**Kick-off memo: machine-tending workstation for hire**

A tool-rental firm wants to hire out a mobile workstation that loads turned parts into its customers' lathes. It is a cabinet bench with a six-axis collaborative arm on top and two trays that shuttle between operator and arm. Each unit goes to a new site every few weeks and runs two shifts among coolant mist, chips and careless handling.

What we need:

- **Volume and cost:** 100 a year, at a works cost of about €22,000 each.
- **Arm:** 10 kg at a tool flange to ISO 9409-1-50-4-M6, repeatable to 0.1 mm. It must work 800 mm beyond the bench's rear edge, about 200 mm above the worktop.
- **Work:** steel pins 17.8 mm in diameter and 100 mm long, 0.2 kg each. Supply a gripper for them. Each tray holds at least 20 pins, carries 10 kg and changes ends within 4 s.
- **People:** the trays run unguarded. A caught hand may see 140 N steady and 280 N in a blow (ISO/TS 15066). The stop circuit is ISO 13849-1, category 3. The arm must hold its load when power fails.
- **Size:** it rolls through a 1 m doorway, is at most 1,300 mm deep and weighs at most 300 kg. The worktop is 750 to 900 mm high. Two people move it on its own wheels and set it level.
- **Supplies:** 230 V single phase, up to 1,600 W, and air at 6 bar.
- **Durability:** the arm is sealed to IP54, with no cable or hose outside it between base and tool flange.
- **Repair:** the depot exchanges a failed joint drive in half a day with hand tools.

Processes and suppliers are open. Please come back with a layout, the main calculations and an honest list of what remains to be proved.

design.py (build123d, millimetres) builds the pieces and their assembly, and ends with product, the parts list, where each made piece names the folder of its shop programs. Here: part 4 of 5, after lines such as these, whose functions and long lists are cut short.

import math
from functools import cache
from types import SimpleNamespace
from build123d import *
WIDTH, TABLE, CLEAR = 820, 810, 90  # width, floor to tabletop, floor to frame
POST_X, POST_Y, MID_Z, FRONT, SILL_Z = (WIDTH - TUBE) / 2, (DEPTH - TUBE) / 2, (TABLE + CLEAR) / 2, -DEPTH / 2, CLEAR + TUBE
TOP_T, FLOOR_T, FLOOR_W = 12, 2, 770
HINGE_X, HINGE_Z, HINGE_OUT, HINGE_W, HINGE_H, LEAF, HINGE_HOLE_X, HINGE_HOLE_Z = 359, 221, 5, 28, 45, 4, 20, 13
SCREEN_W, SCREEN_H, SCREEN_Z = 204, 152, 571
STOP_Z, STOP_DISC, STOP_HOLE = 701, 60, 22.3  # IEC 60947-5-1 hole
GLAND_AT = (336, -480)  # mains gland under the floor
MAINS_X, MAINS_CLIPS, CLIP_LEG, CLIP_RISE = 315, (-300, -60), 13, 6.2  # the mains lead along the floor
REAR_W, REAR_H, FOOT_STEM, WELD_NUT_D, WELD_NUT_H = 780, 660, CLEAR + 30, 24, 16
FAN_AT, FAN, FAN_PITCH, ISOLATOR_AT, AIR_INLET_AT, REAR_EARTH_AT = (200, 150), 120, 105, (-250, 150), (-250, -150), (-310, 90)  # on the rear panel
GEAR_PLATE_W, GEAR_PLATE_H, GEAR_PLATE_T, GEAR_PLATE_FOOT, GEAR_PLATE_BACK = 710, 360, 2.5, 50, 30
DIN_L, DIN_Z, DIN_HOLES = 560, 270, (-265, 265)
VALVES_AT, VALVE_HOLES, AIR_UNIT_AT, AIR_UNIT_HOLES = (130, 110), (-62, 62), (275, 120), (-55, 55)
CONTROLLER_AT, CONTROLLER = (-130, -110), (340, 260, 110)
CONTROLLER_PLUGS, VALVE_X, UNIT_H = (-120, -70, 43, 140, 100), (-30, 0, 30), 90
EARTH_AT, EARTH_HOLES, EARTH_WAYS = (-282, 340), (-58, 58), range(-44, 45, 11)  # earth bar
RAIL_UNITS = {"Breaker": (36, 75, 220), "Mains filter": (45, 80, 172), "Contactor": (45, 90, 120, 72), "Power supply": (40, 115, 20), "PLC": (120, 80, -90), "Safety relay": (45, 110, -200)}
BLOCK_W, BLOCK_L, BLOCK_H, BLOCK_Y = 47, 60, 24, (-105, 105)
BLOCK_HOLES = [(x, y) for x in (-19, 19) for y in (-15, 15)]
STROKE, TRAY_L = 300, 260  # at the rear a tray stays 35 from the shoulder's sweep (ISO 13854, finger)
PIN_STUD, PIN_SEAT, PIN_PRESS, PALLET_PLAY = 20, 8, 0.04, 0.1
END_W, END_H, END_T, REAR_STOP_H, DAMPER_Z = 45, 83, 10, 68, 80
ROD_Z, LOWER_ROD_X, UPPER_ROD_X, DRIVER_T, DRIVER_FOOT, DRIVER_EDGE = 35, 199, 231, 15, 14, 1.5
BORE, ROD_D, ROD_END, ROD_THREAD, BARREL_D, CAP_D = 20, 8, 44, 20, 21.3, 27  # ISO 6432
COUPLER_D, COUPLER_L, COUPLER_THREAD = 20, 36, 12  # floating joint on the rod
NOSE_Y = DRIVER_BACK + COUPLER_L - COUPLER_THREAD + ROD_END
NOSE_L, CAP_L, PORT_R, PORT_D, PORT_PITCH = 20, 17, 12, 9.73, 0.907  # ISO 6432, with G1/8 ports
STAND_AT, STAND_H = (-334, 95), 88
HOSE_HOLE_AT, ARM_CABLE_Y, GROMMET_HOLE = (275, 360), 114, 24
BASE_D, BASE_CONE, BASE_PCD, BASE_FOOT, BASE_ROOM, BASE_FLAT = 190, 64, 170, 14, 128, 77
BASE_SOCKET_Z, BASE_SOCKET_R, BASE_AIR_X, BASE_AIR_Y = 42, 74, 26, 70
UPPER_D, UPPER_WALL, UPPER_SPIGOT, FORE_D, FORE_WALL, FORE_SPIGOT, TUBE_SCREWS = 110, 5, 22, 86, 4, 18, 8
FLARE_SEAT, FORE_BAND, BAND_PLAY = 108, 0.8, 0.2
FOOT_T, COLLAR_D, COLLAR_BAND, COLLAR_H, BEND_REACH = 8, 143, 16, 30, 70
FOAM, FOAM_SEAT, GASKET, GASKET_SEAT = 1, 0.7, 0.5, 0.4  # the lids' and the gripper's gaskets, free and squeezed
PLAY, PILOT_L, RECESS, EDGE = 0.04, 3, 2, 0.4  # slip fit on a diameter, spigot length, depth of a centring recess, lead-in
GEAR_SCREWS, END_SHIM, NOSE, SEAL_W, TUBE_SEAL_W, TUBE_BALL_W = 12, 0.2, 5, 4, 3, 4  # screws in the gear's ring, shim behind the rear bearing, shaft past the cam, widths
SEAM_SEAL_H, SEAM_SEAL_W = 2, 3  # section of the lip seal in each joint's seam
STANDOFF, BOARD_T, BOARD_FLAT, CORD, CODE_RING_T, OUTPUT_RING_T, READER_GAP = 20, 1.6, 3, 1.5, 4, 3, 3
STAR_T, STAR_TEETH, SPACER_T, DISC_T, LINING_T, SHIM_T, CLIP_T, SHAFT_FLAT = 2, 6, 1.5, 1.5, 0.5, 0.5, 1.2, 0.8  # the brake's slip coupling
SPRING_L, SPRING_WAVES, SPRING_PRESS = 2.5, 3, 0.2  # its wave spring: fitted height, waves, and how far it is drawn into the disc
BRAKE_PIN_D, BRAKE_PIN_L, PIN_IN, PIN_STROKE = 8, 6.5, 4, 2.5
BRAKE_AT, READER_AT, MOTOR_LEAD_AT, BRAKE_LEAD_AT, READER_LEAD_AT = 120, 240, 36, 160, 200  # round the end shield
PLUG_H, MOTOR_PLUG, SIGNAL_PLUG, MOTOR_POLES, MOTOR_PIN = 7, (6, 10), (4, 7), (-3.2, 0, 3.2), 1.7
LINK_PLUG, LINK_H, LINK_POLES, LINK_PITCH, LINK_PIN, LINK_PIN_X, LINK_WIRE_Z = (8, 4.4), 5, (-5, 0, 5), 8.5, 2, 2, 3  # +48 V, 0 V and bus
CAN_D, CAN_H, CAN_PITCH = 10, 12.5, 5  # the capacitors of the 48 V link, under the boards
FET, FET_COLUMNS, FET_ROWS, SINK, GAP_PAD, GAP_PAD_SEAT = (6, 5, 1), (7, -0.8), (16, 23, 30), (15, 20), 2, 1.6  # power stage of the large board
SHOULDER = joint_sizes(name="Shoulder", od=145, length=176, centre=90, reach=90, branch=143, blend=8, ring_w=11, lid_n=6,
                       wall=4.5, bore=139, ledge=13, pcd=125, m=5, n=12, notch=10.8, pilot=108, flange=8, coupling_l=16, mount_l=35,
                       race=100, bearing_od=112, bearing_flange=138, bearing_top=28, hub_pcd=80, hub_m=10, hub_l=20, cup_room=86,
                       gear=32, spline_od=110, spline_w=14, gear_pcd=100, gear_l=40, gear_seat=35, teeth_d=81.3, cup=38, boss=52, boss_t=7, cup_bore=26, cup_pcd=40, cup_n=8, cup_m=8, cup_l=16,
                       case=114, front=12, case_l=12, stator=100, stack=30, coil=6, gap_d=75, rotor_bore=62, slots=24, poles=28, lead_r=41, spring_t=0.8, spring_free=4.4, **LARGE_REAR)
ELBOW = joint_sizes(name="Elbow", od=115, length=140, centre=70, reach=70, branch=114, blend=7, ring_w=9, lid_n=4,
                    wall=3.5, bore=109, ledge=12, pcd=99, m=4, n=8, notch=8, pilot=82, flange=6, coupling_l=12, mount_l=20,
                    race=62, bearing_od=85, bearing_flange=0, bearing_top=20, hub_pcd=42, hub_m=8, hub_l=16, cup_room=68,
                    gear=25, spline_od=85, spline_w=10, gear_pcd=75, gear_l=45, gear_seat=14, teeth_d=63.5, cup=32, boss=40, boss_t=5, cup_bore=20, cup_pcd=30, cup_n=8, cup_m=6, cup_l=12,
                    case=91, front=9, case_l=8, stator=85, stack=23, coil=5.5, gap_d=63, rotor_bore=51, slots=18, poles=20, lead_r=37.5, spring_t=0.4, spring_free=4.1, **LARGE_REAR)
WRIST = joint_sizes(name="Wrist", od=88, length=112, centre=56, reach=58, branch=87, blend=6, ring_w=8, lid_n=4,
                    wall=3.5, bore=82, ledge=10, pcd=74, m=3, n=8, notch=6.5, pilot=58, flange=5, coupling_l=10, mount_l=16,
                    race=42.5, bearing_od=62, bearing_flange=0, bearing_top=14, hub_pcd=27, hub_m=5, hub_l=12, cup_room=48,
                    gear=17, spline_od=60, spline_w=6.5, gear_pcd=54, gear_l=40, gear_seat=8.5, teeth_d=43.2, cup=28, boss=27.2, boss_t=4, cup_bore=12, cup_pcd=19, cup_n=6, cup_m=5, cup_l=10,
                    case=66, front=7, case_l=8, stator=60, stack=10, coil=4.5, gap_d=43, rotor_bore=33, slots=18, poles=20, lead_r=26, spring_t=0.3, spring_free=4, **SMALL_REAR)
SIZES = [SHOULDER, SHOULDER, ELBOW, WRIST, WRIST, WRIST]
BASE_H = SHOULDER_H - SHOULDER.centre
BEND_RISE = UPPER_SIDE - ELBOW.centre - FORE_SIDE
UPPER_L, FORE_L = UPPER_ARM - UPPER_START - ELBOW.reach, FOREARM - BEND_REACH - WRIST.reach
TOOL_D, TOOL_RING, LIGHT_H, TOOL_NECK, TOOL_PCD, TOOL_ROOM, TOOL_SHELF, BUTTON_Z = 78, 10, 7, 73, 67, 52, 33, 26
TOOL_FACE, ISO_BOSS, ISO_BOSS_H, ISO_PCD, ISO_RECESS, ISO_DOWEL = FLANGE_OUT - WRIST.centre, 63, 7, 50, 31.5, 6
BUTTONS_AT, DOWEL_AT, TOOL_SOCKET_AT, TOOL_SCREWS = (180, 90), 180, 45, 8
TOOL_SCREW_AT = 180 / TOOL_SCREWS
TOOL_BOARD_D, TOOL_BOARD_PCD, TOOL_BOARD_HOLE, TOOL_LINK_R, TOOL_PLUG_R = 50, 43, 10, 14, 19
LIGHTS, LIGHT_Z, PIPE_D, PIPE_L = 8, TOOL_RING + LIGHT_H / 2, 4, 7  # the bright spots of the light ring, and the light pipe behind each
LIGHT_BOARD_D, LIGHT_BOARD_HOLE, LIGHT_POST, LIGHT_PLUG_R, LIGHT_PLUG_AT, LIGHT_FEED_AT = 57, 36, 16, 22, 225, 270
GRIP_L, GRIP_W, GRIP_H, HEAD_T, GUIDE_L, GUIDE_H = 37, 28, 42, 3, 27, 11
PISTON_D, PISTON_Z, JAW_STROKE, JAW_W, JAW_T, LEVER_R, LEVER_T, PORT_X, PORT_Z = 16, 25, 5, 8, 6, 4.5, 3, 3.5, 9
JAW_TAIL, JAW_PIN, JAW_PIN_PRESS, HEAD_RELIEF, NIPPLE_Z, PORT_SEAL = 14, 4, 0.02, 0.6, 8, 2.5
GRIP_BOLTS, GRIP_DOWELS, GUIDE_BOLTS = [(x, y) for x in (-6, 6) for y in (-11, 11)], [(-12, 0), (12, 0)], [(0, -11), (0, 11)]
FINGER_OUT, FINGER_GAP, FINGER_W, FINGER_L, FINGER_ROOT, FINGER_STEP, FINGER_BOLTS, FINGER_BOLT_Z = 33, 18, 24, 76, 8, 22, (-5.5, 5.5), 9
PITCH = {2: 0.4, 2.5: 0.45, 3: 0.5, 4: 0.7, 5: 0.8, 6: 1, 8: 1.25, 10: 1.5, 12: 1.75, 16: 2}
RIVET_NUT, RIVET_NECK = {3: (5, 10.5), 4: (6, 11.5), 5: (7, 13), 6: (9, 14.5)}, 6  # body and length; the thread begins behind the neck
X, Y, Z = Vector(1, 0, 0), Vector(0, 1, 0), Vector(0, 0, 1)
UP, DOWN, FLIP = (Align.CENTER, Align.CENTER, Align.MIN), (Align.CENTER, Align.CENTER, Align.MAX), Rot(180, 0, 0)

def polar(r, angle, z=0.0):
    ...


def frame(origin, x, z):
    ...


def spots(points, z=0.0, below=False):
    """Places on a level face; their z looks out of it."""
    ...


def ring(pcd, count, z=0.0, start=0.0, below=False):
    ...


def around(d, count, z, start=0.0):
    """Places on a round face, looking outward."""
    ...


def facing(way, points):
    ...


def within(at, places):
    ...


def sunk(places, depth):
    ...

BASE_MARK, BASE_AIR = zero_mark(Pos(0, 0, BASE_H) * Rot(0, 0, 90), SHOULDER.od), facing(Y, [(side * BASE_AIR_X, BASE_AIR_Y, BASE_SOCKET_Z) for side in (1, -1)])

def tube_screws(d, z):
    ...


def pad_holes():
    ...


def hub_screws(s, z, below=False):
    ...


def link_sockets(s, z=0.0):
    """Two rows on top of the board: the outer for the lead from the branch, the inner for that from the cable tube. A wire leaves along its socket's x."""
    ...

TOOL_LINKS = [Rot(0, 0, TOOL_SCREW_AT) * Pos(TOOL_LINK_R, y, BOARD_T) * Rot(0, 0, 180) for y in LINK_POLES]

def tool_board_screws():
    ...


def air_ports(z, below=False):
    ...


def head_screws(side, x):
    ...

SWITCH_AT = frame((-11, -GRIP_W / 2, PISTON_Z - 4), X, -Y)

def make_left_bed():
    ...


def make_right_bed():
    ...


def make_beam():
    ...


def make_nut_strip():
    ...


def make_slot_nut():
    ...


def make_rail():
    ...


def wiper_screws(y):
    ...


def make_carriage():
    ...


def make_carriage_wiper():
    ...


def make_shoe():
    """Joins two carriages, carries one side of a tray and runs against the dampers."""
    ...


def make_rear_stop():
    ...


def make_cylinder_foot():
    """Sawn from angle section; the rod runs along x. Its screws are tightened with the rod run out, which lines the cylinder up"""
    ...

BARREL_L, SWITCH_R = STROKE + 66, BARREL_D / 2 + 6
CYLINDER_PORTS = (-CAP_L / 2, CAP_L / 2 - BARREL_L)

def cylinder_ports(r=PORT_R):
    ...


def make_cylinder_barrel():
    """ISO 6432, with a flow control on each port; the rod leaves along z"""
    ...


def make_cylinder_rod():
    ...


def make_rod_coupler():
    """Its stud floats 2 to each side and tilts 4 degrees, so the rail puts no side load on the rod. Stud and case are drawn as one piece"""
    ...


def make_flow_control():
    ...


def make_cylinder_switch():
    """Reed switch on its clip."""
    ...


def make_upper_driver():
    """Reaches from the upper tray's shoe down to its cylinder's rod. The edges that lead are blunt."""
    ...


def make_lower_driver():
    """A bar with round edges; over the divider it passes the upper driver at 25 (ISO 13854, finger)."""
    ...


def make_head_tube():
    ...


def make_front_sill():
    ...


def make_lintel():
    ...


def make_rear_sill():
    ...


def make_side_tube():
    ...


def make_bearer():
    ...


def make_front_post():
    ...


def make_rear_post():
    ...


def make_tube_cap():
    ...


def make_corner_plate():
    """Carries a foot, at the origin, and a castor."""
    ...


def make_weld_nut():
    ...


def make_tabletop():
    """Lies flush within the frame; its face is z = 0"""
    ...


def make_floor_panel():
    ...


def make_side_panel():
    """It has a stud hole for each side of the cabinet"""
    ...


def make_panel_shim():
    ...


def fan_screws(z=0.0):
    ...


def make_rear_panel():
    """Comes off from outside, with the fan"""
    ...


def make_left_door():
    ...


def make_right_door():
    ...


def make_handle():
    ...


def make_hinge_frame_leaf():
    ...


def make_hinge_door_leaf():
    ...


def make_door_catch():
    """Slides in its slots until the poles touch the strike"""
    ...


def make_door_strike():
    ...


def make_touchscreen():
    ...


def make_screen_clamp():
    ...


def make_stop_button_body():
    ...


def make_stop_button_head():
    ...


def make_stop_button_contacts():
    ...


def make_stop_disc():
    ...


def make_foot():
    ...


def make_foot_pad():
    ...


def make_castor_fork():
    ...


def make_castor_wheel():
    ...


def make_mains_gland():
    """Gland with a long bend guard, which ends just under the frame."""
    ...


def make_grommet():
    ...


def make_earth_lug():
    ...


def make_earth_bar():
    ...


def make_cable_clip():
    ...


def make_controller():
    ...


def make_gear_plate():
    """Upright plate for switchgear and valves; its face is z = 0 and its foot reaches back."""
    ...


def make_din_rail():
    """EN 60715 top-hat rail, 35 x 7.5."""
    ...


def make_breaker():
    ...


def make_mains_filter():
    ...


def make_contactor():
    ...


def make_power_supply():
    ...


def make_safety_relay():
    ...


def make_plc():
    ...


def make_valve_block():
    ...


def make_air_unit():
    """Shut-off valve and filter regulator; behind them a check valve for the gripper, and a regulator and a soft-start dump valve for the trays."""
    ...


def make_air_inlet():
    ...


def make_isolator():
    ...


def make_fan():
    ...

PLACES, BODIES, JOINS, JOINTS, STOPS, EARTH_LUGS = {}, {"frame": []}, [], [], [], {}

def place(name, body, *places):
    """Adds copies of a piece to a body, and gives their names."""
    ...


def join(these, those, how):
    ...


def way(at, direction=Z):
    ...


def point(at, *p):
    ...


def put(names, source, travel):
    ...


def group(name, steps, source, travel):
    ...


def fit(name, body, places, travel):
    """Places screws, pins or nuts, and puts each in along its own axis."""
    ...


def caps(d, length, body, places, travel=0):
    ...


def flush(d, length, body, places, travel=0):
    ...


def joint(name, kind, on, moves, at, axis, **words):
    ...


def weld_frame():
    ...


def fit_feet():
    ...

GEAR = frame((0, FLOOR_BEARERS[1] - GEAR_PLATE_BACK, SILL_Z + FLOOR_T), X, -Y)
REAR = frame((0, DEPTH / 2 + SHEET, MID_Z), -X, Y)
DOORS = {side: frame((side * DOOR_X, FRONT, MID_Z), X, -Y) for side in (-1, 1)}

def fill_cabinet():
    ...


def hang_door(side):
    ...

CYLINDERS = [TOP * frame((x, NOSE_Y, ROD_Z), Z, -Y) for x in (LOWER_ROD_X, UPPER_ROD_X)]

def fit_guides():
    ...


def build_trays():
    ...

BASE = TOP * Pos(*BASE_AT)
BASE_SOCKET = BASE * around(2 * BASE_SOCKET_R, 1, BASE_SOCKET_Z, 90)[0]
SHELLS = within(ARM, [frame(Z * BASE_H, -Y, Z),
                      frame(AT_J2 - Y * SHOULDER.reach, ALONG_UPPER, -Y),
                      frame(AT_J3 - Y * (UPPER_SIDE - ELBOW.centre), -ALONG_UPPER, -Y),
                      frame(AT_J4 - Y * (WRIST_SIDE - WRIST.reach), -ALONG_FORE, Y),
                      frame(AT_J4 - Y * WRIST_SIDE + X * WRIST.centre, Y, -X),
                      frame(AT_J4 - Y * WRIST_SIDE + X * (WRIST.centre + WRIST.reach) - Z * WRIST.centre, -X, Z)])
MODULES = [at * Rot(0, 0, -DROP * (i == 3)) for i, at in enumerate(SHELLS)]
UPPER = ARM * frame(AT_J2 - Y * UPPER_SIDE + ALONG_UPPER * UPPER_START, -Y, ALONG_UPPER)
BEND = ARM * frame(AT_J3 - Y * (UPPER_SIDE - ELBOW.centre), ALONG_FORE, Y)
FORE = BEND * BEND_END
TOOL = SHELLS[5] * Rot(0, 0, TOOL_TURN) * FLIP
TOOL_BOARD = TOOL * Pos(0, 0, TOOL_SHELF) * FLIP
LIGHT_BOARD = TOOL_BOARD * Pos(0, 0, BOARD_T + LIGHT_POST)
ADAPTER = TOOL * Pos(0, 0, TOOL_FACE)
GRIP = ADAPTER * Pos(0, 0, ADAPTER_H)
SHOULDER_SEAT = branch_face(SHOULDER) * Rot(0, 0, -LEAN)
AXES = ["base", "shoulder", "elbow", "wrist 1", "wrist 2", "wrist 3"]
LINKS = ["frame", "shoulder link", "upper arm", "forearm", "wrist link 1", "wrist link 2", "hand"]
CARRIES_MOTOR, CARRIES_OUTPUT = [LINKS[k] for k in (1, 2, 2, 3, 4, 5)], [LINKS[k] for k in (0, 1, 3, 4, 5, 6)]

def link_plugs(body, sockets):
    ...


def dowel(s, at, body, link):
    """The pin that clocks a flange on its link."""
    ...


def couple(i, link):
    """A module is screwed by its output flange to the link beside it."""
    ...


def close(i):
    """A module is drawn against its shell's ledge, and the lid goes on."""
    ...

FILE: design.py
def build_arm():
    def radial(m, body, at, d, z):
        return flush(m, 2 * m + 2, body, sunk(within(at, tube_screws(d, z)), 0.3))

    def cover(name, body, at):
        return [step for half in (at, at * Rot(0, 0, 180)) for step in put(join(place(name, body, half), tube, "glue"), way(half, Y), 70)]

    up, out = way(UPPER), way(FORE)
    base, first = place("Base", "frame", BASE), place("Shoulder shell", LINKS[1], SHELLS[0])
    steps = put(join(place("Dowel 8x20", "frame", *within(BASE, ring(BASE_PCD, 2, -11))), ["Tabletop-1"], "press"), Z, 260)
    steps += put(base, Z, 260) + caps(8, 25, "frame", within(BASE, ring(BASE_PCD, 4, BASE_FOOT, 45)), 260)
    steps += fit("Hose coupling", "frame", within(BASE, BASE_AIR), 160) + fit("Base socket", "frame", [BASE_SOCKET], 160)
    steps += couple(0, base) + put(first, Z, 180) + close(0) + couple(1, first)

    second, foot = place("Shoulder shell", "upper arm", SHELLS[1]), SHELLS[1] * SHOULDER_SEAT
    flange = place("Tube foot", "upper arm", foot)
    lower = [{"put": second}, *dowel(SHOULDER, foot, "upper arm", second), *put(flange, up, 30),
             *caps(SHOULDER.m, SHOULDER.coupling_l, "upper arm", within(foot, ring(SHOULDER.pcd, SHOULDER.n, FOOT_T)), 50)]
    tube, collar = place("Upper arm tube", "upper arm", UPPER), place("Collar", "upper arm", foot)
    lower += put(join(tube, flange, "glue"), up, 40) + radial(5, "upper arm", UPPER, UPPER_D, UPPER_SPIGOT / 2) + put(join(collar, second, "glue"), up, UPPER_L + 30)
    lower += put(join(place("Elbow shell", "upper arm", SHELLS[2]), tube, "glue"), up, 40) + radial(5, "upper arm", UPPER, FLARE_SEAT, UPPER_L - UPPER_SPIGOT / 2)
    lower += cover("Upper arm band", "upper arm", UPPER * Pos(0, 0, UPPER_L) * Rot(180, 0, 90))
    lower += fit("Set screw M3x4", "upper arm", within(UPPER, pad_holes()), 20)  # they seal the holes until a cable clamp is fitted
    steps += group("upper arm link", lower, way(SHELLS[1]), 180) + close(1)

    bend, tube = place("Elbow bend", "forearm", BEND), place("Forearm tube", "forearm", FORE)
    fore = [{"put": bend}, *put(join(tube, bend, "glue"), out, 40), *radial(4, "forearm", FORE, FORE_D, FORE_SPIGOT / 2), *cover("Forearm band", "forearm", FORE * Rot(0, 0, 90)),
            *put(join(place("Forearm shell", "forearm", SHELLS[3]), tube, "glue"), out, 40), *radial(4, "forearm", FORE, FORE_D, FORE_L - FORE_SPIGOT / 2),
            *cover("Forearm band", "forearm", FORE * Pos(0, 0, FORE_L) * Rot(180, 0, 90)), *couple(2, bend)]
    steps += group("forearm link", fore, -way(SHELLS[2]), 150) + close(2)
    for i, (name, at) in enumerate((("Wrist shell", SHELLS[4]), ("Wrist shell", SHELLS[5]), ("Tool base", TOOL)), 3):
        link = place(name, LINKS[i + 1], at)
        steps += group(AXES[i] + " with its link", [{"put": link}, *couple(i, link)], -way(SHELLS[i]), 120) + close(i)
    return steps


def build_hand():
    down, across = way(TOOL), way(TOOL, X)
    flange, board = place("Tool flange", "hand", TOOL), place("Tool board", "hand", TOOL_BOARD)
    plugs = link_plugs("hand", within(TOOL_BOARD, TOOL_LINKS))
    plugs += place("Signal connector", "hand", *[TOOL_BOARD * Rot(0, 0, -a) * Pos(TOOL_PLUG_R, 0, BOARD_T) for a in (*BUTTONS_AT, TOOL_SOCKET_AT, LIGHT_FEED_AT)])
    lights, feed = place("Light board", "hand", LIGHT_BOARD), place("Signal connector", "hand", LIGHT_BOARD * Rot(0, 0, -LIGHT_PLUG_AT) * Pos(LIGHT_PLUG_R, 0) * FLIP)
    tool = [{"put": flange}, *group("tool board", [{"put": board}, *put(join(plugs, board, "solder"), -down, 20)], -down, 30),
            *fit("Light standoff", "hand", within(TOOL_BOARD, tool_board_screws()), 30),
            *fit("Teach button", "hand", [TOOL * around(TOOL_D - 4, 1, BUTTON_Z, a)[0] for a in BUTTONS_AT], 30),
            *fit("Tool socket", "hand", within(TOOL, around(TOOL_D - 4, 1, BUTTON_Z, TOOL_SOCKET_AT)), 30),
            *group("light board", [{"put": lights}, *put(join(feed, lights, "solder"), down, 20)], -down, 30), *caps(2.5, 6, "hand", within(LIGHT_BOARD, tool_board_screws()), 30)]
    steps = fit("Light pipe", "hand", within(TOOL, around(WRIST.pilot, LIGHTS, LIGHT_Z)), 20)
    join([pipe for step in steps for pipe in step["put"]], ["Tool base-1"], "glue")
    steps += put(join(place("Light ring", "hand", TOOL * Pos(0, 0, TOOL_RING)), ["Tool base-1"], "glue"), down, 20) + group("tool flange", tool, down, 20)
    steps += caps(3, 30, "hand", within(TOOL, ring(TOOL_PCD, TOOL_SCREWS, TOOL_FACE - ISO_BOSS_H - 3, TOOL_SCREW_AT)))
    steps += put(join(place("Dowel 6x10", "hand", TOOL * Pos(polar(ISO_PCD / 2, DOWEL_AT, TOOL_FACE - 6))), flange, "press"), down, 20)
    nipples = fit("Hose nipple", "hand", within(ADAPTER, air_ports(NIPPLE_Z, below=True)), 30)
    steps += group("adapter", [{"put": place("Gripper adapter", "hand", ADAPTER)}, *nipples], down, 20) + caps(6, 12, "hand", within(TOOL, ring(ISO_PCD, 4, TOOL_FACE + 3, 45)))
    steps += fit("O-ring 2.5x1.5", "hand", within(GRIP, air_ports(-0.4 * CORD)), 20)

    body, piston_at = place("Gripper body", "hand", GRIP), GRIP * frame((JAW_STROKE / 2, 0, PISTON_Z), Z, -X)
    piston, half = place("Piston", "piston", piston_at), (GRIP_L - JAW_STROKE) / 2
    seals = place("O-ring 13.5x1.5", "piston", piston_at * Pos(0, 0, half - 5), piston_at * Pos(0, 0, 5 - half))
    grip = [{"put": body}, *put(join(place("Dowel 3x8", "hand", *within(GRIP, spots(GRIP_DOWELS, -4))), body, "press"), -down, 20),
            *put(join(place("Dowel 3x8", "hand", GRIP * Pos(0, 0, GRIP_H - 8.3)), body, "press"), down, 20),
            *group("piston with seals", [{"put": piston}, *put(seals[:1], -across, 20), *put(seals[1:], across, 20),
                                         *put(join(place("Magnet", "piston", piston_at * Pos(0, 0, half - 3.2)), piston, "glue"), -across, 20)], across, 50)]
    for side, at in ((1, 0), (-1, -JAW_STROKE)):
        end = GRIP * frame((side * GRIP_L / 2, 0, GRIP_H / 2), Z, X * side)
        gasket = place("Head gasket", "hand", end)
        grip += put(gasket, across * side, 20) + put(place("Gripper head", "hand", end * Pos(0, 0, GASKET_SEAT)), across * side, 20)
        grip += caps(2.5, 8, "hand", within(GRIP, head_screws(side, GRIP_L / 2 + GASKET_SEAT + HEAD_T)))
        STOPS.append({"joint": "grip", "at": at, "between": piston + gasket})
    swung = math.degrees(math.atan2(JAW_STROKE / 2, LEVER_R))
    grip += put(place("Reversing lever", "lever", GRIP * Pos(0, 0, GRIP_H - LEVER_T - 0.1) * Rot(0, 0, -swung)), down, 20)
    joint("grip", "slide", "hand", "piston", piston_at.position, across, range=[-JAW_STROKE, 0])
    joint("lever", "hinge", "hand", "lever", point(GRIP, 0, 0, GRIP_H - 1.5), down, range=[0, 2 * swung])
    fingers = []
    for name, turn, pin, length in (("first jaw", 0, "Drive pin", 20), ("second jaw", 180, "Dowel 4x8", 8)):
        at = GRIP * Rot(0, 0, turn) * Pos(0, 0, GRIP_H + 0.03)
        jaw = place("Jaw", name, at)
        grip += group(name + " with its pin", [{"put": jaw}, *put(join(place(pin, name, at * Pos(JAW_STROKE / 2, LEVER_R, JAW_T - 0.5 - length)), jaw, "press"), -down, 20)], down, 40)
        fingers += put(place("Finger", name, at), way(at, X), 40) + caps(3, 10, name, within(at, facing(X, [(FINGER_OUT - 2.5, y, FINGER_BOLT_Z) for y in FINGER_BOLTS])))
        joint(name, "slide", "hand", name, point(at, 0, JAW_W / 2, JAW_T / 2), way(at, X), range=[-JAW_STROKE, 0])
    grip += put(place("Piston switch", "hand", GRIP * SWITCH_AT), way(GRIP, -Y), 20) + caps(2, 6, "hand", [GRIP * SWITCH_AT * Pos(0, 0, 3)])
    grip += put(place("Jaw guide", "hand", GRIP * Pos(0, 0, GRIP_H)), down, 20) + caps(2.5, 16, "hand", within(GRIP, spots(GUIDE_BOLTS, GRIP_H + GUIDE_H)))
    return steps + group("gripper", grip, down, 30) + caps(3, 60, "hand", within(GRIP, spots(GRIP_BOLTS, GRIP_H + GUIDE_H))) + fingers


ORDER = weld_frame() + fit_feet() + fill_cabinet() + hang_door(-1) + hang_door(1) + fit_guides() + build_arm() + build_hand() + build_trays()


# ================================================================ wires and hoses
def on(body, at, *points):
    return [(body, point(at, Vector(p))) for p in points]


def cable(d, finish, corners, radius=3.3):
    """A cable along straight runs; each corner is rounded to so many diameters."""
    through = [[*corners[0], (corners[1][1] - corners[0][1]).normalized()]]
    for (_, a), (body, b), (_, c) in zip(corners, corners[1:], corners[2:]):
        u, v = (b - a).normalized(), (c - b).normalized()
        half = math.acos(min(1.0, u.dot(v))) / 2
        if half < 0.08:
            through.append([body, b, (u + v).normalized()])
            continue
        lead = radius * d * math.tan(half)
        through += [[body, b - u * lead, u], [body, b + (v - u).normalized() * radius * d * (1 / math.cos(half) - 1), (u + v).normalized()], [body, b + v * lead, v]]
    return {"d": d, "finish": finish, "through": through + [[*corners[-1], (corners[-1][1] - corners[-2][1]).normalized()]]}


STRANDS = [("red plastic", -72), ("black plastic", 0), ("white plastic", 72), ("blue plastic", 144), ("blue plastic", 216)]  # +48 V, 0 V, bus pair, two hoses
HOSE_D, HOSE_RISE = 2, 10


def lay(i, k, z):
    return polar(SIZES[i].lay, STRANDS[k][1], z)


def wire_end(socket):
    return point(socket, LINK_PLUG[0] / 2, 0, LINK_WIRE_Z)


def through_shaft(i, k):
    """Strand k from the output side of joint i up its cable tube; a wire goes on to its plug in the inner row."""
    s = SIZES[i]
    plug = [wire_end(link_sockets(s, s.board_z + BOARD_T)[3 + k])] if k < 3 else []
    return on(CARRIES_OUTPUT[i], MODULES[i], lay(i, k, -PILOT_L)) + on(CARRIES_MOTOR[i], MODULES[i], lay(i, k, plug[0].Z if plug else s.board_z + HOSE_RISE), *plug)


def past_motor(i, k, entry):
    """Strand k from the branch of shell i up beside the motor and past the board's flat; a wire ends in its plug in the outer row, a hose crosses over it."""
    s, p = SIZES[i], point(SHELLS[i].inverse(), entry)
    lane = s.case / 2 + 2.4
    run = on(CARRIES_MOTOR[i], SHELLS[i], (lane, p.Y, p.Z))
    if k < 3:
        plug = wire_end(link_sockets(s, s.board_z + BOARD_T)[k])
        return run + on(CARRIES_MOTOR[i], MODULES[i], (lane, plug.Y, plug.Z), plug)
    return run + on(CARRIES_MOTOR[i], MODULES[i], polar(s.case / 2 + 1.8, 17 if k == 3 else -17, s.board_z + HOSE_RISE))


def arm_runs(k):
    """Strand k from the base to the tool, in seven runs from board to board."""
    def mouth(i, z=-PILOT_L):
        return point(MODULES[i], lay(i, k, z))

    in_upper = [point(UPPER, polar(6, STRANDS[k][1], z)) for z in (0, UPPER_L)]
    in_bend = mouth(2, -BEND_RISE + 3 * (k - 2))
    in_fore = point(SHELLS[3], WRIST.reach + 30, 3 * (-1, 0, 1, 2, -2)[k], WRIST.centre)
    return [through_shaft(0, k),
            past_motor(0, k, mouth(1))[::-1] + through_shaft(1, k),
            past_motor(1, k, in_upper[0])[::-1] + [("upper arm", p) for p in in_upper] + past_motor(2, k, in_upper[1]),
            through_shaft(2, k)[::-1] + [("forearm", in_bend), ("forearm", in_fore)] + past_motor(3, k, in_fore),
            through_shaft(3, k)[::-1] + past_motor(4, k, mouth(3)),
            through_shaft(4, k)[::-1] + past_motor(5, k, mouth(4)),
            through_shaft(5, k)[::-1]]


def arm_cables():
    cables, pair, multicore = [], [(1.1, "red plastic", -0.7), (1.1, "black plastic", 0.7)], [(2.5, "grey plastic", 0)]
    for k, (colour, _) in enumerate(STRANDS):
        runs = arm_runs(k)
        if k < 3:
            plug = wire_end(TOOL_LINKS[k])
            runs[0] = on("frame", BASE_SOCKET, (0, LINK_POLES[k], -11)) + on("frame", MODULES[0], lay(0, k, BASE_SOCKET_Z - BASE_H)) + runs[0]
            runs[6] += on("hand", MODULES[5], lay(5, k, plug.Z - TOOL_SHELF)) + on("hand", TOOL_BOARD, plug)
            cables += [cable(2.8 if k < 2 and n < 4 else 2, colour, run) for n, run in enumerate(runs)]
        else:
            side, coupling = (1 if k == 3 else -1), BASE * BASE_AIR[k - 3]
            valve = on("frame", GEAR * Pos(VALVES_AT[0] + VALVE_X[0], VALVES_AT[1] + 12 * (k - 3)), (0, 0, 52), (0, 0, 172 - 8 * k))
            table = on("frame", BASE * Pos(0, ARM_CABLE_Y), (side * 7.5, 0, -70 - 10 * k), (side * 7.5, 0, 9), (side * BASE_AIR_X, 0, 9), (side * BASE_AIR_X, 0, BASE_SOCKET_Z))
            rise = on("frame", Pos(), (valve[1][1].X, valve[1][1].Y, table[0][1].Z))
            start = on("frame", coupling, (0, 0, -17), (0, 0, -25)) + on("frame", MODULES[0], lay(0, k, BASE_SOCKET_Z - BASE_H + 6))
            end = on("hand", MODULES[5], lay(5, k, -TOOL_SHELF - 2)) + on("hand", TOOL * Pos(-side * PORT_X, 0, TOOL_FACE + NIPPLE_Z), (0, 0, -13), (0, 0, -8))
            cables += [cable(HOSE_D, colour, valve + rise + table + on("frame", coupling, (0, 0, 9))), cable(HOSE_D, colour, start + sum(runs, []) + end)]
    for s, at, body in zip(SIZES, MODULES, CARRIES_MOTOR):
        d, plug = 0.3 * s.m + 0.7, s.board_z - PLUG_H
        for y, colour in zip((-d - 0.1, 0, d + 0.1), ("brown plastic", "black plastic", "grey plastic")):
            cables.append(cable(d, colour, on(body, at * Rot(0, 0, MOTOR_LEAD_AT), (s.lead_r, y, s.shield_z - 1), (s.lead_r, y, s.deck + 2), ((s.lead_r + s.deck_r) / 2, y, plug))))
        for angle, y, socket, cores in ((BRAKE_AT, 10.5, BRAKE_LEAD_AT, pair), (READER_AT, -10.5, READER_LEAD_AT, multicore)):
            for d, colour, off in cores:
                start = on(body, at * Rot(0, 0, angle), (s.deck_r - 1.2 + off, y, s.deck + 2))
                cables.append(cable(d, colour, start + on(body, at, polar(s.deck_r + off, socket, s.deck + 2), polar(s.deck_r + off, socket, plug))))
    for angle, cores in zip((*BUTTONS_AT, TOOL_SOCKET_AT), (pair, pair, multicore)):
        cables += [cable(d, colour, on("hand", TOOL * Rot(0, 0, angle), (TOOL_D / 2 - 12, off, BUTTON_Z), (TOOL_PLUG_R + 2, off, BUTTON_Z))) for d, colour, off in cores]
    for d, colour, off in pair:
        ends = polar(TOOL_PLUG_R + off, -LIGHT_FEED_AT, BOARD_T + PLUG_H), polar(LIGHT_PLUG_R + off, -LIGHT_PLUG_AT, BOARD_T + LIGHT_POST - PLUG_H)
        cables.append(cable(d, colour, on("hand", TOOL_BOARD, *ends)))
    side, loop = -GRIP_W / 2 - 1.5, TOOL_D / 2 + 24
    return cables + [cable(2.6, "black plastic", on("hand", GRIP, (-18, side, SWITCH_AT.position.Z), (-31, side, SWITCH_AT.position.Z), (-31, 22, 6), polar(loop, TOOL_SOCKET_AT, 6))
                           + on("hand", TOOL, polar(loop, TOOL_SOCKET_AT, BUTTON_Z), polar(loop - 8, TOOL_SOCKET_AT, BUTTON_Z)))]


def terminal(name, side, run, dx=0, z=30, copy=1):
    """A lead that leaves a rail unit upward or downward."""
    x = RAIL_UNITS[name][1 + copy] + dx
    return on("frame", GEAR, (x, DIN_Z + side * UNIT_H / 2, z), (x, DIN_Z + side * (UNIT_H / 2 + run), z))


def cabinet_cables():
    def fixed(*points):
        return on("frame", Pos(), *points)

    def controller(k, run):
        return on("frame", Pos(*CONTROLLER_AT, SILL_Z + FLOOR_T + CONTROLLER[2] + 20), (CONTROLLER_PLUGS[k], 90, 0), (CONTROLLER_PLUGS[k], 90, run))

    def rear(at, *depths):
        return on("frame", REAR * Pos(*at), *[(0, 0, -z) for z in depths])

    def door_loop(z, depth, out):
        """From the left door, with a hanging loop at the hinge."""
        return on("left door", DOORS[-1], (5, z - MID_Z, -depth), (5, z - MID_Z, -out), (-130, z - MID_Z, -out)) + fixed((-330, FRONT + out, 300), (-330, FRONT + out + 70, 300), (-330, FRONT + out + 70, 500 + out))

    def stand(x, z):
        return on("frame", Pos(*STAND_AT), (x, 0, TABLE + STAND_H + 14), (x, 0, z))

    def between(d, colour, a, b):
        return cable(d, colour + " plastic", a + b[::-1])

    plug = point(BASE_SOCKET, -28, 0, ARM_CABLE_Y - BASE_SOCKET_R)
    valves, air = GEAR * Pos(*VALVES_AT), GEAR * Pos(*AIR_UNIT_AT)
    low, past = SILL_Z + FLOOR_T + CLIP_RISE, GEAR_PLATE_W / 2 + 20
    mains = fixed((*GLAND_AT, SILL_Z - 66), (*GLAND_AT, low + 45), (MAINS_X, MAINS_CLIPS[0] - 110, low + 45), (MAINS_X, MAINS_CLIPS[0] - 40, low), (MAINS_X, MAINS_CLIPS[1] + 40, low),
                  (past, 80, low), (past, 350, low), (past, 350, MID_Z + ISOLATOR_AT[1]))
    cables = [between(9, "black", mains, rear((ISOLATOR_AT[0] - 5, ISOLATOR_AT[1]), 45, 200)),
              between(7, "black", rear((ISOLATOR_AT[0] + 5, ISOLATOR_AT[1]), 45, 200), terminal("Breaker", 1, 140)),
              between(7, "black", terminal("Breaker", -1, 28), terminal("Mains filter", -1, 28)),
              between(7, "black", terminal("Mains filter", 1, 30, -4), terminal("Contactor", 1, 30)),
              between(7, "black", terminal("Contactor", -1, 28), terminal("Contactor", -1, 28, copy=2)),
              between(5, "black", terminal("Mains filter", 1, 50, 10), terminal("Power supply", 1, 50)),
              between(7, "black", terminal("Contactor", 1, 28, copy=2) + terminal("Contactor", 1, 28, z=150, copy=2)[1:], controller(3, 55)),
              between(4, "red", terminal("Power supply", -1, 30, 12, 80), controller(4, 25)),
              between(4, "red", terminal("Power supply", -1, 20, -12, 15), terminal("PLC", -1, 20, 50, 15)),
              between(4, "red", terminal("Power supply", -1, 30, 0, 25), terminal("Safety relay", -1, 30, 12, 25)),
              between(4, "grey", terminal("Safety relay", 1, 38, 4, 62), terminal("Contactor", 1, 38, -12, 62)),
              between(4, "grey", terminal("Safety relay", 1, 25, 12, 55), terminal("Contactor", 1, 25, -12, 55, copy=2)),
              between(3, "yellow", terminal("Safety relay", 1, 62, 18, 18), terminal("Contactor", 1, 62, 14, 18)),
              between(3, "yellow", terminal("Contactor", -1, 14, -12, 60), terminal("Contactor", -1, 14, 12, 60, copy=2)),
              between(3, "yellow", terminal("Contactor", 1, 18, -14, 12, copy=2), terminal("Safety relay", 1, 18, 10, 12)),
              between(4, "yellow", stand(-3, 600), terminal("Safety relay", 1, 143, -16, 40)),
              between(4, "grey", terminal("Safety relay", -1, 16, 16, 45), terminal("PLC", -1, 16, -50, 45)),
              between(5, "yellow", terminal("Safety relay", -1, 25, 0, 60), controller(1, 25)),
              between(5, "grey", terminal("PLC", -1, 25, 0, 50), controller(2, 25)),
              between(5, "grey", terminal("PLC", -1, 115, 35, 12), on("frame", valves, (-52, 0, 12))),
              between(4, "yellow", terminal("Safety relay", -1, 130, -12, 12), on("frame", valves, (-52, -15, 12))),
              between(4, "grey", terminal("Safety relay", 1, 40, 0, 10), on("frame", air, (30, 20, 10), (30, 235, 10))),
              between(4, "red", terminal("Power supply", 1, 100, 12, 70), on("frame", REAR * Pos(*FAN_AT), (0, 0, -26.5), (0, 0, -80))),
              between(5, "yellow", door_loop(STOP_Z, 46, 85), terminal("Safety relay", 1, 80, -12, 70)),
              between(6, "grey", door_loop(SCREEN_Z, 30, 65), terminal("PLC", 1, 80, -45, 45)),
              between(10, "black", controller(0, 380), fixed(plug, (plug.X, plug.Y, 652))),
              between(5, "grey", stand(2.4, 640), terminal("PLC", 1, 143, -55, 25)),
              between(4, "blue", on("frame", air, (-46, 10, 14)), on("frame", valves, (52, 20, 14))),
              between(8, "blue", rear(AIR_INLET_AT, 20, 120) + fixed((375, 300, 300)), on("frame", air, (46, 0, 25), (100, 0, 25))),
              between(8, "blue", on("frame", air, (-46, -5, 14)), on("frame", valves, (52, 5, 14)))]
    for x, name in zip(EARTH_WAYS, ("left wall", "left door", "floor", "rear", "frame", "table", "right door", "right wall", None)):
        bar = on("frame", GEAR * Pos(*EARTH_AT), (x, 6, 4), (x, 45, 4), (x, 45, -50 if name in ("rear", "frame") else 50))
        if name:
            lead = on(*EARTH_LUGS[name], (0, 16, 3), (0, 42, 3))
            if "door" in name:
                loop = math.copysign(HINGE_X - 14, lead[0][1].X)
                lead += fixed((loop, FRONT + 50, 500), (loop, FRONT + 110, 500), (loop, FRONT + 110, 720))
        else:
            lead, bar = terminal("Mains filter", 1, 70, 18, 10), bar[:2]
        cables.append(between(3, "green", lead, bar))
    for n, (at, z) in enumerate((at, z) for at in CYLINDERS for z in CYLINDER_PORTS):
        hose, lead = (Vector(*HOSE_HOLE_AT, TABLE) + polar(5.5, 90 * n + a) for a in (0, 45))
        clear, level, port = NOSE_Y - HOSE_HOLE_AT[1] + 50 * (-1) ** n, 46 + 6 * n, (VALVE_X[1 + n // 2] + 4 * (-1) ** n, 10 * (-1) ** n)
        cables.append(between(4, "blue", on("frame", at, (PORT_R + 19, 0, z), (level, 0, z), (level, 0, clear)) + fixed(hose + Z * (ROD_Z + level), hose - Z * (130 + 6 * n)),
                              on("frame", valves, (*port, 52), (*port, 130 + 6 * n), (port[0], 420, 130 + 6 * n))))
        switch = -33 - STROKE * (n % 2)
        cables.append(between(2.5, "black", on("frame", at, (SWITCH_R, 0, switch), (30 + 3 * n, 0, switch), (30 + 3 * n, 0, clear)) + fixed(lead + Z * (ROD_Z + 30 + 3 * n), lead - Z * (100 + 4 * n)),
                              terminal("PLC", 1, 240, 10 * n, 25)))
    return cables


# ================================================================ the list of pieces
WHITE, CABINET_PAINT, ALUMINIUM, STEEL = "#e6e6e4 paint", "#dcdcdc paint", "aluminium 6061-T6", "mild steel S235"

MADE = [("aluminium A356", WHITE, "Base, Shoulder shell, Elbow shell, Elbow bend, Forearm shell, Wrist shell"),
        (ALUMINIUM, WHITE, "Upper arm tube, Forearm tube, Shoulder lid, Elbow lid, Wrist lid"),
        (ALUMINIUM, "#c8481e paint", "Shoulder lid ring, Elbow lid ring, Wrist lid ring"),
        ("PA12", WHITE, "Collar, Upper arm band"),
        ("aluminium 5052-H32", WHITE, "Forearm band"),
        ("foam", "grey rubber", "Shoulder lid gasket, Elbow lid gasket, Wrist lid gasket"),  # closed-cell EPDM
        ("rubber NBR", "grey rubber", "Head gasket"),
        (ALUMINIUM, "aluminium", ", ".join(f"{s} {n}" for s in ("Shoulder", "Elbow", "Wrist") for n in ("end shield", "centring bush"))),
        ("stainless steel 304", "ground steel", "Shoulder cable tube, Elbow cable tube, Wrist cable tube"),
        (ALUMINIUM, "aluminium", "Elbow motor case, Wrist motor case, Elbow mounting ring, Wrist mounting ring, Wrist output flange, Shoulder heat sink, Elbow heat sink"),
        ("steel C45", "bright steel", "Shoulder motor case, Shoulder mounting ring, Shoulder output flange, Elbow output flange, Tube foot, Reversing lever"),
        ("alloy steel 42CrMo4", "bright steel", "Shoulder input shaft, Elbow input shaft, Wrist input shaft, Jaw"),
        ("spring steel", "bright steel", "Large catch plate, Small catch plate, Large drive disc, Small drive disc"),
        ("tool steel O1", "ground steel", "Brake pin"),
        ("FR4", "green plastic", "Large drive board, Small drive board, Tool board, Light board"),
        ("acrylic", "#dfe8ee plastic", "Light ring"),
        (ALUMINIUM, "#1c1c1e anodised aluminium", "Gripper body, Gripper head"),
        (ALUMINIUM, "anodised aluminium", "Tool base, Tool flange, Gripper adapter, Finger, Jaw guide, Left bed, Right bed, Shoe, Pallet, End plate, Rear stop, Upper driver, Divider, Box stand"),
        (ALUMINIUM, "#4a5262 anodised aluminium", "Tray post, Upper tray, Lower tray, Lower driver"),
        ("aluminium 6063-T6", "anodised aluminium", "Beam, Cylinder foot"),
        ("brass C360", "brass", "Tray pin, Pallet pin, Piston"),
        ("brass C260", "brass", "Handle"),
        (STEEL, CABINET_PAINT, "Front sill, Rear sill, Lintel, Head tube, Side tube, Bearer, Front post, Rear post, Tube cap, Corner plate, Tabletop"),
        (STEEL, "zinc steel", "Nut strip"),
        ("steel DC01", CABINET_PAINT, "Left door, Right door, Door strike, Side panel, Rear panel, Floor panel"),
        ("galvanised steel DX51D", "zinc steel", "Gear plate")]
PIECES = {name: {"folder": name.lower().replace(" ", "_"), "material": material, "finish": finish} for material, finish, names in MADE for name in names.split(", ")}


def threads(places, d, depth, male=False, pitch=None):
    return [{"male": male, "d": d, "pitch": pitch or PITCH[d], "from": p.position, "to": point(p, 0, 0, -depth)} for p in places]


def buy(unit, *parts):
    """A bought unit and its parts: name, material, finish, grams and threads."""
    for name, material, finish, grams, *tapped in parts:
        PIECES[name] = {"bought": unit, "material": material, "finish": finish, "grams": grams, **({"threads": sum(tapped, [])} if tapped else {})}


def flange_threads(s):
    seat = s.bearing_top - RECESS
    return [threads(ring(s.pcd, s.n, seat, 180 / s.n), s.m, seat - s.over_heads)] if s.bearing_flange else []


# Rated and peak torque at the joint, speed; the gear's torque at 2000 rpm and its permitted average; the motor's steady torque, current and rpm.
# At 70% efficiency the motors give a steady 329, 168 and 35 N m, and the peaks draw 33, 25 and 8.5 A. Base, shoulder and elbow are rated at their gears' average:
# stretched out level with 10 kg, shoulder and elbow carry 269 and 107 N m.
RATINGS = {"Shoulder": (281, 433, 120, 178, 281, 4.7, 25, 2000), "Elbow": (140, 200, 180, 87, 140, 2.4, 21, 3200), "Wrist": (24, 54, 180, 24, 39, 0.5, 5.5, 4000)}
# The output bearing's dynamic and static rating in kN and its permitted tilting moment; the brake spring's force; grams of spring, gear, output bearing and motor
UNITS = {"Shoulder": (22, 38, 480, 240, 2.8, 890, 1750, 1250), "Elbow": (9.6, 15.1, 156, 100, 1.4, 420, 480, 700), "Wrist": (5.3, 7.5, 64, 45, 0.5, 150, 180, 150)}
for size in (SHOULDER, ELBOW, WRIST):
    _, peak, _, nominal, average, torque, amps, rpm = RATINGS[size.name]
    dynamic, static, moment, newtons, spring_g, gear_g, bearing_g, motor_g = UNITS[size.name]
    buy(f"strain wave reducer, hollow {'standard' if size is WRIST else 'high-torque'} cup component set {size.gear}, 100 to 1, average {average} N m, {nominal} N m at 2000 rpm, peak {peak} N m",
        (f"{size.name} circular spline", "cast iron", "grey steel", 0.5 * gear_g), (f"{size.name} flexspline", "alloy steel", "bright steel", 0.2 * gear_g),
        (f"{size.name} wave generator", "bearing steel", "bright steel", 0.3 * gear_g))
    buy(f"sealed crossed roller bearing {size.cup_bore} x {size.bearing_flange or size.bearing_od}, roller circle {size.race}, for cup gears of size {size.gear}, with bolt holes, "
        f"{dynamic} kN, static {static} kN, tilting moment {moment} N m",
        (f"{size.name} bearing outer ring", "bearing steel", "ground steel", 0.5 * bearing_g, *flange_threads(size)),
        (f"{size.name} bearing inner ring", "bearing steel", "ground steel", 0.5 * bearing_g,
         threads(hub_screws(size, size.bearing_top), size.hub_m, size.bearing_top - size.hub_z),
         threads(ring(size.cup_pcd, size.cup_n, size.bearing_top), size.cup_m, size.bearing_top - size.hub_z)))
    buy(f"frameless torque motor {size.stator} x {size.stack}, bore {size.rotor_bore}, {torque} N m, wound for {rpm} rpm at 48 V, {amps} A",
        (f"{size.name} stator", "electrical steel", "copper", 0.8 * motor_g), (f"{size.name} rotor", "steel", "nickel", 0.2 * motor_g))
    buy(f"wave spring washer {size.spring_od} x {size.shaft + 0.6} x {size.spring_t}, free height {size.spring_free}, {newtons} N at {SPRING_L}",
        (f"{size.name} wave spring", "spring steel", "bright steel", spring_g))
    PIECES[f"{size.name} wave spring"]["flexible"] = True
    buy(f"rotary shaft seal {size.track} x {size.seal_seat} x {SEAM_SEAL_W}, nbr with a PTFE-faced lip, for dry running", (f"{size.name} seam seal", "rubber NBR", "black rubber", 0.025 * size.track))
for size, scale_g, ball_g in ((ELBOW, 3, 21), (WRIST, 1.5, 6)):
    ball = f"BEARING {size.ball}" if size is ELBOW else f"ball bearing {size.ball}-2RS, {size.shaft} x {size.ball_od} x {size.ball_w}"
    buy(ball, (f"{size.rear} ball bearing inner", "bearing steel", "ground steel", 0.3 * ball_g), (f"{size.rear} ball bearing outer", "bearing steel", "ground steel", 0.7 * ball_g))
    buy(f"ball bearing {size.tube_ball}-2RS, {size.tube} x {size.tube_ball_od} x {TUBE_BALL_W}",
        (f"{size.rear} tube bearing inner", "bearing steel", "ground steel", 0.4 * scale_g), (f"{size.rear} tube bearing outer", "bearing steel", "ground steel", 0.8 * scale_g))
    buy(f"rotary shaft seal {size.shaft} x {size.seal_od} x {SEAL_W}, nbr", (f"{size.rear} shaft seal", "rubber NBR", "black rubber", 0.7 * scale_g))
    buy(f"rotary shaft seal {size.tube} x {size.tube_seal_od} x {TUBE_SEAL_W}, nbr", (f"{size.rear} tube seal", "rubber NBR", "black rubber", 0.3 * scale_g))
    buy(f"external circlip DIN 471 {size.shaft}", (f"{size.rear} circlip", "spring steel", "blackened steel", 0.7 * scale_g))
    buy(f"external circlip DIN 471 {size.shaft - 1}", (f"{size.rear} nose circlip", "spring steel", "blackened steel", 0.7 * scale_g))
    buy(f"shim ring {size.shaft} x {size.shim_od} x {SHIM_T}, DIN 988", (f"{size.rear} shim", "steel", "bright steel", 0.65 * scale_g))
    buy(f"bearing shim ring {size.ball_od - 3} x {size.ball_od}, from a set of 0.1 to 0.5", (f"{size.rear} bearing shim", "steel", "bright steel", 0.1 * scale_g))
    buy(f"spacer ring {size.shaft} x {size.ball_in} x {SPACER_T}", (f"{size.rear} spacer", "steel", "bright steel", 0.6 * scale_g))
    buy(f"dry friction lining {size.disc_d} x {size.disc_d - 2 * size.lining_w} x {LINING_T}", (f"{size.rear} lining", "phenolic laminate", "brown plastic", 0.25 * scale_g))
    buy(f"rubber grommet {size.bush}", (f"{size.rear} lead bush", "rubber", "black rubber", 0.1 + 0.04 * scale_g))
    buy(f"magnetic code ring, bore {size.shaft}", (f"{size.rear} motor encoder ring", "steel", "blackened steel", 1.5 * ball_g))
    buy(f"magnetic code ring with vernier track, bore {size.tube}", (f"{size.rear} output encoder ring", "steel", "blackened steel", 1.8 * ball_g))
    for springy in ("circlip", "nose circlip"):
        PIECES[f"{size.rear} {springy}"]["flexible"] = True
    buy(f"parallel key DIN6885 A {size.key_w} x {size.key_w} x {size.key_l}, steel C45", (size.key, "steel C45", "bright steel", 0.007 * size.key_w ** 2 * size.key_l))
buy("magnetic encoder reader for two rings, absolute 19 bit, 5 V", ("Encoder reader", "PBT", "green plastic", 4))
buy(f"push solenoid 48 V 3 W, held at 0.7 W, with return spring, stroke {PIN_STROKE}", ("Brake solenoid", "steel", "zinc steel", 14), ("Brake plunger", "steel", "bright steel", 1.5))
buy("MOSFET BSC026N08NS5, 80 V 100 A", ("Power transistor", "copper", "black plastic", 0.12))
buy(f"thermal gap pad {SINK[0]} x {SINK[1]} x {GAP_PAD}, 6 W/mK, insulating, self-adhesive", ("Gap pad", "silicone", "grey rubber", 1.2))
buy("hexagon standoff M3 x 20, male and female", ("Standoff", "brass", "brass", 4, threads([Pos()], 3, 6, True), threads([Pos(0, 0, STANDOFF)], 3, 7)))
buy(f"hexagon standoff M2.5 x {LIGHT_POST}, male and female", ("Light standoff", "brass", "brass", 1.9, threads([Pos()], 2.5, 6, True), threads([Pos(0, 0, LIGHT_POST)], 2.5, 6)))
buy(f"light pipe, clear rod {PIPE_D} x {PIPE_L}, polished ends", ("Light pipe", "acrylic", "clear", 0.1))
buy("keyed connector pair, 1 pole 35 A, coding A, angled female plug", ("Link connector", "PA6", "red plastic", 0.6))
buy("keyed connector pair, 1 pole 35 A, coding B, angled male plug", ("Return connector", "PA6", "black plastic", 0.6))
buy(f"hybrid polymer capacitor 100 uF 63 V, radial {CAN_D} x {CAN_H}, ripple 2.4 A at 125 C", ("Bulk capacitor", "aluminium", "aluminium", 1.4))
buy("keyed connector pair, 2 signal poles, coding C, angled plug", ("Bus connector", "PA6", "white plastic", 0.3))
buy("keyed connector pair, 3 poles 30 A, peak 40 A", ("Motor connector", "PA6", "yellow plastic", 2))
buy("keyed connector pair, 1.25 pitch", ("Signal connector", "PA6", "white plastic", 0.5))
buy("push button M10, 24 V", ("Teach button", "stainless steel 304", "stainless steel", 5, threads([Pos()], 10, 10, True, 1)))
buy("M8 circular connector, 8 poles, with its plug", ("Tool socket", "brass", "nickel", 12, threads([Pos()], 10, 10, True, 1)))
buy("M23 circular connector, 30 A, with its angled plug", ("Base socket", "zinc", "nickel", 130, threads([Pos()], 20, 11, True, 1.5)))
buy("push-in fitting M3 for 2 mm hose", ("Hose nipple", "brass", "nickel", 1, threads([Pos()], 3, 4, True)))
buy("bulkhead push-in fitting M6 for 2 mm hose", ("Hose coupling", "brass", "nickel", 5, threads([Pos()], 6, 10, True)))
buy("hardened dowel pin 4 m6 x 20, steel, ISO 8734", ("Drive pin", "bearing steel", "ground steel", 2))
buy("hardened dowel pin 4 m6 x 8, steel, ISO 8734", ("Dowel 4x8", "bearing steel", "ground steel", 0.8))
buy("reed switch 24 V", ("Piston switch", "PBT", "white plastic", 2))
buy("profile rail 15, 760 long, with two flanged carriages, 11.4 kN", ("Rail", "bearing steel", "ground steel", 1100),
    ("Carriage", "bearing steel", "ground steel", 170, threads(spots(BLOCK_HOLES, BLOCK_H), 5, 9), threads(wiper_screws(BLOCK_L / 2 - 2), 2, 6)),
    ("Carriage wiper", "PA6", "#8c2418 plastic", 1))
buy("slot nut 8, M6", ("Slot nut", "steel", "zinc steel", 10, threads([Pos(0, 0, 4)], 6, 7)))
buy("stop bolt M12 with urethane damper", ("Damper", "steel", "zinc steel", 22, threads([Pos(0, 0, 14)], 12, END_T + 16, True)))
buy(f"round air cylinder {BORE} x {STROKE}, cushioned, plain rear cap, magnetic piston, 188 N at 6 bar",
    ("Cylinder barrel", "stainless steel 304", "stainless steel", 240, threads([Pos(0, 0, NOSE_L)], 22, NOSE_L, True, 1.5), threads(cylinder_ports(), PORT_D, 7, pitch=PORT_PITCH)),
    ("Cylinder rod", "stainless steel 304", "chrome", 170, threads([Pos(0, 0, ROD_END)], ROD_D, ROD_THREAD, True)))
buy("floating rod coupler M8, 2 mm of offset, 4 degrees",
    ("Rod coupler", "steel", "zinc steel", 55, threads([Location(FLIP)], ROD_D, COUPLER_THREAD + 3), threads([Pos(0, 0, COUPLER_L + COUPLER_THREAD)], ROD_D, COUPLER_THREAD, True)))
buy("cylinder nose nut M22 x 1.5", ("Nose nut M22", "steel", "zinc steel", 22, threads([Pos(0, 0, 10)], 22, 10, pitch=1.5)))
buy("flow control fitting G1/8 for 4 mm hose, fixed orifice 0.45, both ways", ("Flow control", "brass", "nickel", 16, threads([Pos()], PORT_D, 5, True, PORT_PITCH)))
buy("reed switch 24 V on a band clip", ("Cylinder switch", "PA6", "black plastic", 6))
buy("button box 24 V: start, pause and reset", ("Button box", "ABS", "#9a9a9a plastic", 220, threads([Location(FLIP)], 16, 14, pitch=1.5)))
buy("butt hinge 45 x 56, zinc, 20 kg a pair", ("Hinge frame leaf", "zinc", "#e0e0e0 paint", 38), ("Hinge door leaf", "zinc", "#e0e0e0 paint", 34))
buy("magnetic catch 46 x 14, 4 kg", ("Door catch", "PA6", "white plastic", 14))
buy("touchscreen 7 inch, 24 V 10 W, with four clamps", ("Touchscreen", "PC-ABS", "#7d7d7d plastic", 560), ("Screen clamp", "steel", "zinc steel", 8))
buy("emergency stop button 22 mm, 40 mm head, twist release, 2 NC", ("Stop button body", "PA6", "black plastic", 14, threads([Pos()], 22, 13, True, 1.5)),
    ("Stop button head", "PA6", "#d8504a plastic", 14), ("Stop button contacts", "PA6", "grey plastic", 28))
buy("yellow legend disc 60", ("Stop disc", "PVC", "#d2aa28 plastic", 3))
buy("panel nut M22 x 1.5", ("Panel nut M22", "PA6", "grey plastic", 4, threads([Pos(0, 0, 6)], 22, 6, pitch=1.5)))
buy("gland lock nut M25 x 1.5", ("Gland nut M25", "PA6", "black plastic", 4, threads([Pos(0, 0, 6)], 25, 6, pitch=1.5)))
buy("cable gland M25 with bend guard", ("Mains gland", "PA6", "black plastic", 35, threads([Pos(0, 0, 10)], 25, 10, True, 1.5)))
buy("levelling foot M16, base 60 with rubber pad, 800 kg", ("Foot", "steel", "zinc steel", 315, threads([Pos(0, 0, FOOT_STEM)], 16, 76, True)), ("Foot pad", "rubber NBR", "black rubber", 45))
buy("swivel castor, top plate 52 x 70, 50 x 22 polyurethane, 100 kg", ("Castor fork", "steel", "zinc steel", 200), ("Castor wheel", "PA6", "#a0202c plastic", 60))
buy("rubber grommet 24", ("Grommet", "rubber", "black rubber", 4))
buy("robot controller: drive supply 230 V 1500 W, output 48 V 30 A, with brake resistor; computer on its own 24 V 40 W input; two-channel stop input", ("Controller", "steel", "dark grey paint", 6500))
buy("earth ring lug with toothed lock washer", ("Earth lug", "copper", "tin", 2))
buy("self-clinching stud M5 x 10 with a raised head, steel, zinc plated", ("Stud M5x10", STEEL, "zinc steel", 1.7, threads([Pos(0, 0, 10)], 5, 10 - FLOOR_T, True)))
buy("shim washer 6 x 14, from a set of 0.5 to 2.5", ("Panel shim", "steel", "zinc steel", 1.5))
buy("earth bar, nine screw terminals", ("Earth bar", "brass", "brass", 100))
buy("nylon P-clip 10 mm, 10 wide, M4, black", ("Cable clip", "PA6", "black plastic", 0.85))
buy("round weld nut M16, 24 x 16", ("Weld nut", STEEL, CABINET_PAINT, 32, threads([Pos(0, 0, WELD_NUT_H)], 16, WELD_NUT_H)))
for thread, (_, whole) in RIVET_NUT.items():
    buy(f"blind rivet nut M{thread}, countersunk head, sheet 1.5-4, steel",
        (f"Rivet nut M{thread}", "steel", "zinc steel", 0.1 * thread ** 2, threads([Pos(0, 0, -RIVET_NECK)], thread, whole - RIVET_NECK)))
buy("top-hat rail 35 x 7.5", ("Din rail", "steel", "zinc steel", 190))
buy("circuit breaker 230 V 10 A, two poles, with 30 mA earth leakage trip", ("Breaker", "PA6 V0", "white plastic", 220))
buy("mains filter 230 V 10 A with earth terminal", ("Mains filter", "PA6 V0", "grey plastic", 300))
buy("safety contactor 230 V 12 A, coil 24 V, with mirror contact (IEC 60947-4-1)", ("Contactor", "PA6 V0", "dark grey plastic", 350))
buy("power supply 230 V to 24 V 120 W", ("Power supply", "PC V0", "grey plastic", 600))
buy("PLC 24 V, 14 inputs, 10 outputs", ("PLC", "PC V0", "dark grey plastic", 420))
buy("safety relay 24 V, two channels, monitored reset, feedback loop, instant contacts and contacts delayed 0.5 s", ("Safety relay", "PA6 V0", "yellow plastic", 250))
buy("valve block, 24 V: one solenoid valve 5/2 with two coils, two solenoid valves 5/3 sprung to an exhaust centre, two supply ports", ("Valve block", "aluminium", "aluminium", 800))
buy("air unit: shut-off valve, filter regulator, check valve, second regulator, soft-start and dump valve 24 V", ("Air unit", "aluminium", "grey paint", 700))
buy("bulkhead air coupling", ("Air inlet", "brass", "nickel", 70, threads([Pos()], 22, 20, True, 1.5)))
buy("rotary isolator switch 230 V 16 A", ("Isolator", "PA6 V0", "red plastic", 80, threads([Pos()], 22, 14, True, 1.5)))
buy("fan 120 x 25, 24 V 4 W", ("Fan", "PBT", "black plastic", 160, threads(within(Pos(-FAN_AT[0], -FAN_AT[1]), fan_screws()), 4, 25)))
PIECES["Magnet"] = {"bought": "MAGNET 6x3"}
for kind, standard in {"Cap screw": "ISO4762", "Countersunk screw": "ISO10642", "Set screw": "ISO4026", "Dowel": "ISO2338",
                       "Nut": "ISO4032", "Thin nut": "ISO4035", "O-ring": "ORING"}.items():
    PIECES.update({name: {"bought": name.replace(kind, standard)} for name in PLACES if name.startswith(kind) and name not in PIECES})
PIECES["Tray pin"]["threads"] = threads([Pos(0, 0, -2)], 6, PIN_STUD - 2, True)
PIECES["Box stand"]["threads"] = threads([Pos(0, 0, -3), Pos(0, 0, STAND_H + 12)], 16, 9, True, 1.5)
PIECES["Tabletop"]["threads"] = threads(spots([STAND_AT]), 16, TOP_T, pitch=1.5)


def copies(name, piece):
    return [at * piece for at in PLACES[name]]


if __name__ == "__main__":
    assembly = Compound(children=[
        *copies("Front sill", make_front_sill()),  # Front sill
        *copies("Rear sill", make_rear_sill()),  # Rear sill
        *copies("Lintel", make_lintel()),  # Lintel
        *copies("Head tube", make_head_tube()),  # Head tube
        *copies("Side tube", make_side_tube()),  # Side tube
        *copies("Bearer", make_bearer()),  # Bearer
        *copies("Front post", make_front_post()),  # Front post
        *copies("Tube cap", make_tube_cap()),  # Tube cap
        *copies("Corner plate", make_corner_plate()),  # Corner plate
        *copies("Weld nut", make_weld_nut()),  # Weld nut
        *copies("Rear post", make_rear_post()),  # Rear post
        *copies("Castor fork", make_castor_fork()),  # Castor fork
        *copies("Castor wheel", make_castor_wheel()),  # Castor wheel
        *copies("Foot", make_foot()),  # Foot
        *copies("Foot pad", make_foot_pad()),  # Foot pad
        *copies("Floor panel", make_floor_panel()),  # Floor panel
        *copies("Earth lug", make_earth_lug()),  # Earth lug
        *copies("Cable clip", make_cable_clip()),  # Cable clip
        *copies("Controller", make_controller()),  # Controller
        *copies("Mains gland", make_mains_gland()),  # Mains gland
        *copies("Gear plate", make_gear_plate()),  # Gear plate
        *copies("Din rail", make_din_rail()),  # Din rail
        *copies("Earth bar", make_earth_bar()),  # Earth bar
        *copies("Valve block", make_valve_block()),  # Valve block
        *copies("Air unit", make_air_unit()),  # Air unit
        *copies("Breaker", make_breaker()),  # Breaker
        *copies("Mains filter", make_mains_filter()),  # Mains filter
        *copies("Contactor", make_contactor()),  # Contactor
        *copies("Power supply", make_power_supply()),  # Power supply
        *copies("PLC", make_plc()),  # PLC
        *copies("Safety relay", make_safety_relay()),  # Safety relay
        *copies("Rear panel", make_rear_panel()),  # Rear panel
        *copies("Fan", make_fan()),  # Fan
        *copies("Isolator", make_isolator()),  # Isolator
        *copies("Air inlet", make_air_inlet()),  # Air inlet
        *copies("Side panel", make_side_panel()),  # Side panel
        *copies("Panel shim", make_panel_shim()),  # Panel shim
        *copies("Tabletop", make_tabletop()),  # Tabletop
        *copies("Grommet", make_grommet()),  # Grommet
        *copies("Left door", make_left_door()),  # Left door
        *copies("Door strike", make_door_strike()),  # Door strike
        *copies("Handle", make_handle()),  # Handle
        *copies("Touchscreen", make_touchscreen()),  # Touchscreen
        *copies("Screen clamp", make_screen_clamp()),  # Screen clamp
        *copies("Stop disc", make_stop_disc()),  # Stop disc
        *copies("Stop button body", make_stop_button_body()),  # Stop button body
        *copies("Stop button head", make_stop_button_head()),  # Stop button head
        *copies("Stop button contacts", make_stop_button_contacts()),  # Stop button contacts
        *copies("Door catch", make_door_catch()),  # Door catch
        *copies("Hinge frame leaf", make_hinge_frame_leaf()),  # Hinge frame leaf
        *copies("Hinge door leaf", make_hinge_door_leaf()),  # Hinge door leaf
        *copies("Right door", make_right_door()),  # Right door
        *copies("Left bed", make_left_bed()),  # Left bed
        *copies("Beam", make_beam()),  # Beam
        *copies("Nut strip", make_nut_strip()),  # Nut strip
        *copies("Slot nut", make_slot_nut()),  # Slot nut
        *copies("Rail", make_rail()),  # Rail
        *copies("Carriage", make_carriage()),  # Carriage
        *copies("Carriage wiper", make_carriage_wiper()),  # Carriage wiper
        *copies("Shoe", make_shoe()),  # Shoe
        *copies("Rear stop", make_rear_stop()),  # Rear stop
        *copies("Right bed", make_right_bed()),  # Right bed
        *copies("Cylinder barrel", make_cylinder_barrel()),  # Cylinder barrel
        *copies("Cylinder foot", make_cylinder_foot()),  # Cylinder foot
        *copies("Cylinder rod", make_cylinder_rod()),  # Cylinder rod
        *copies("Rod coupler", make_rod_coupler()),  # Rod coupler
        *copies("Flow control", make_flow_control()),  # Flow control
        *copies("Cylinder switch", make_cylinder_switch()),  # Cylinder switch
        *copies("Lower driver", make_lower_driver()),  # Lower driver
        *copies("Upper driver", make_upper_driver()),  # Upper driver
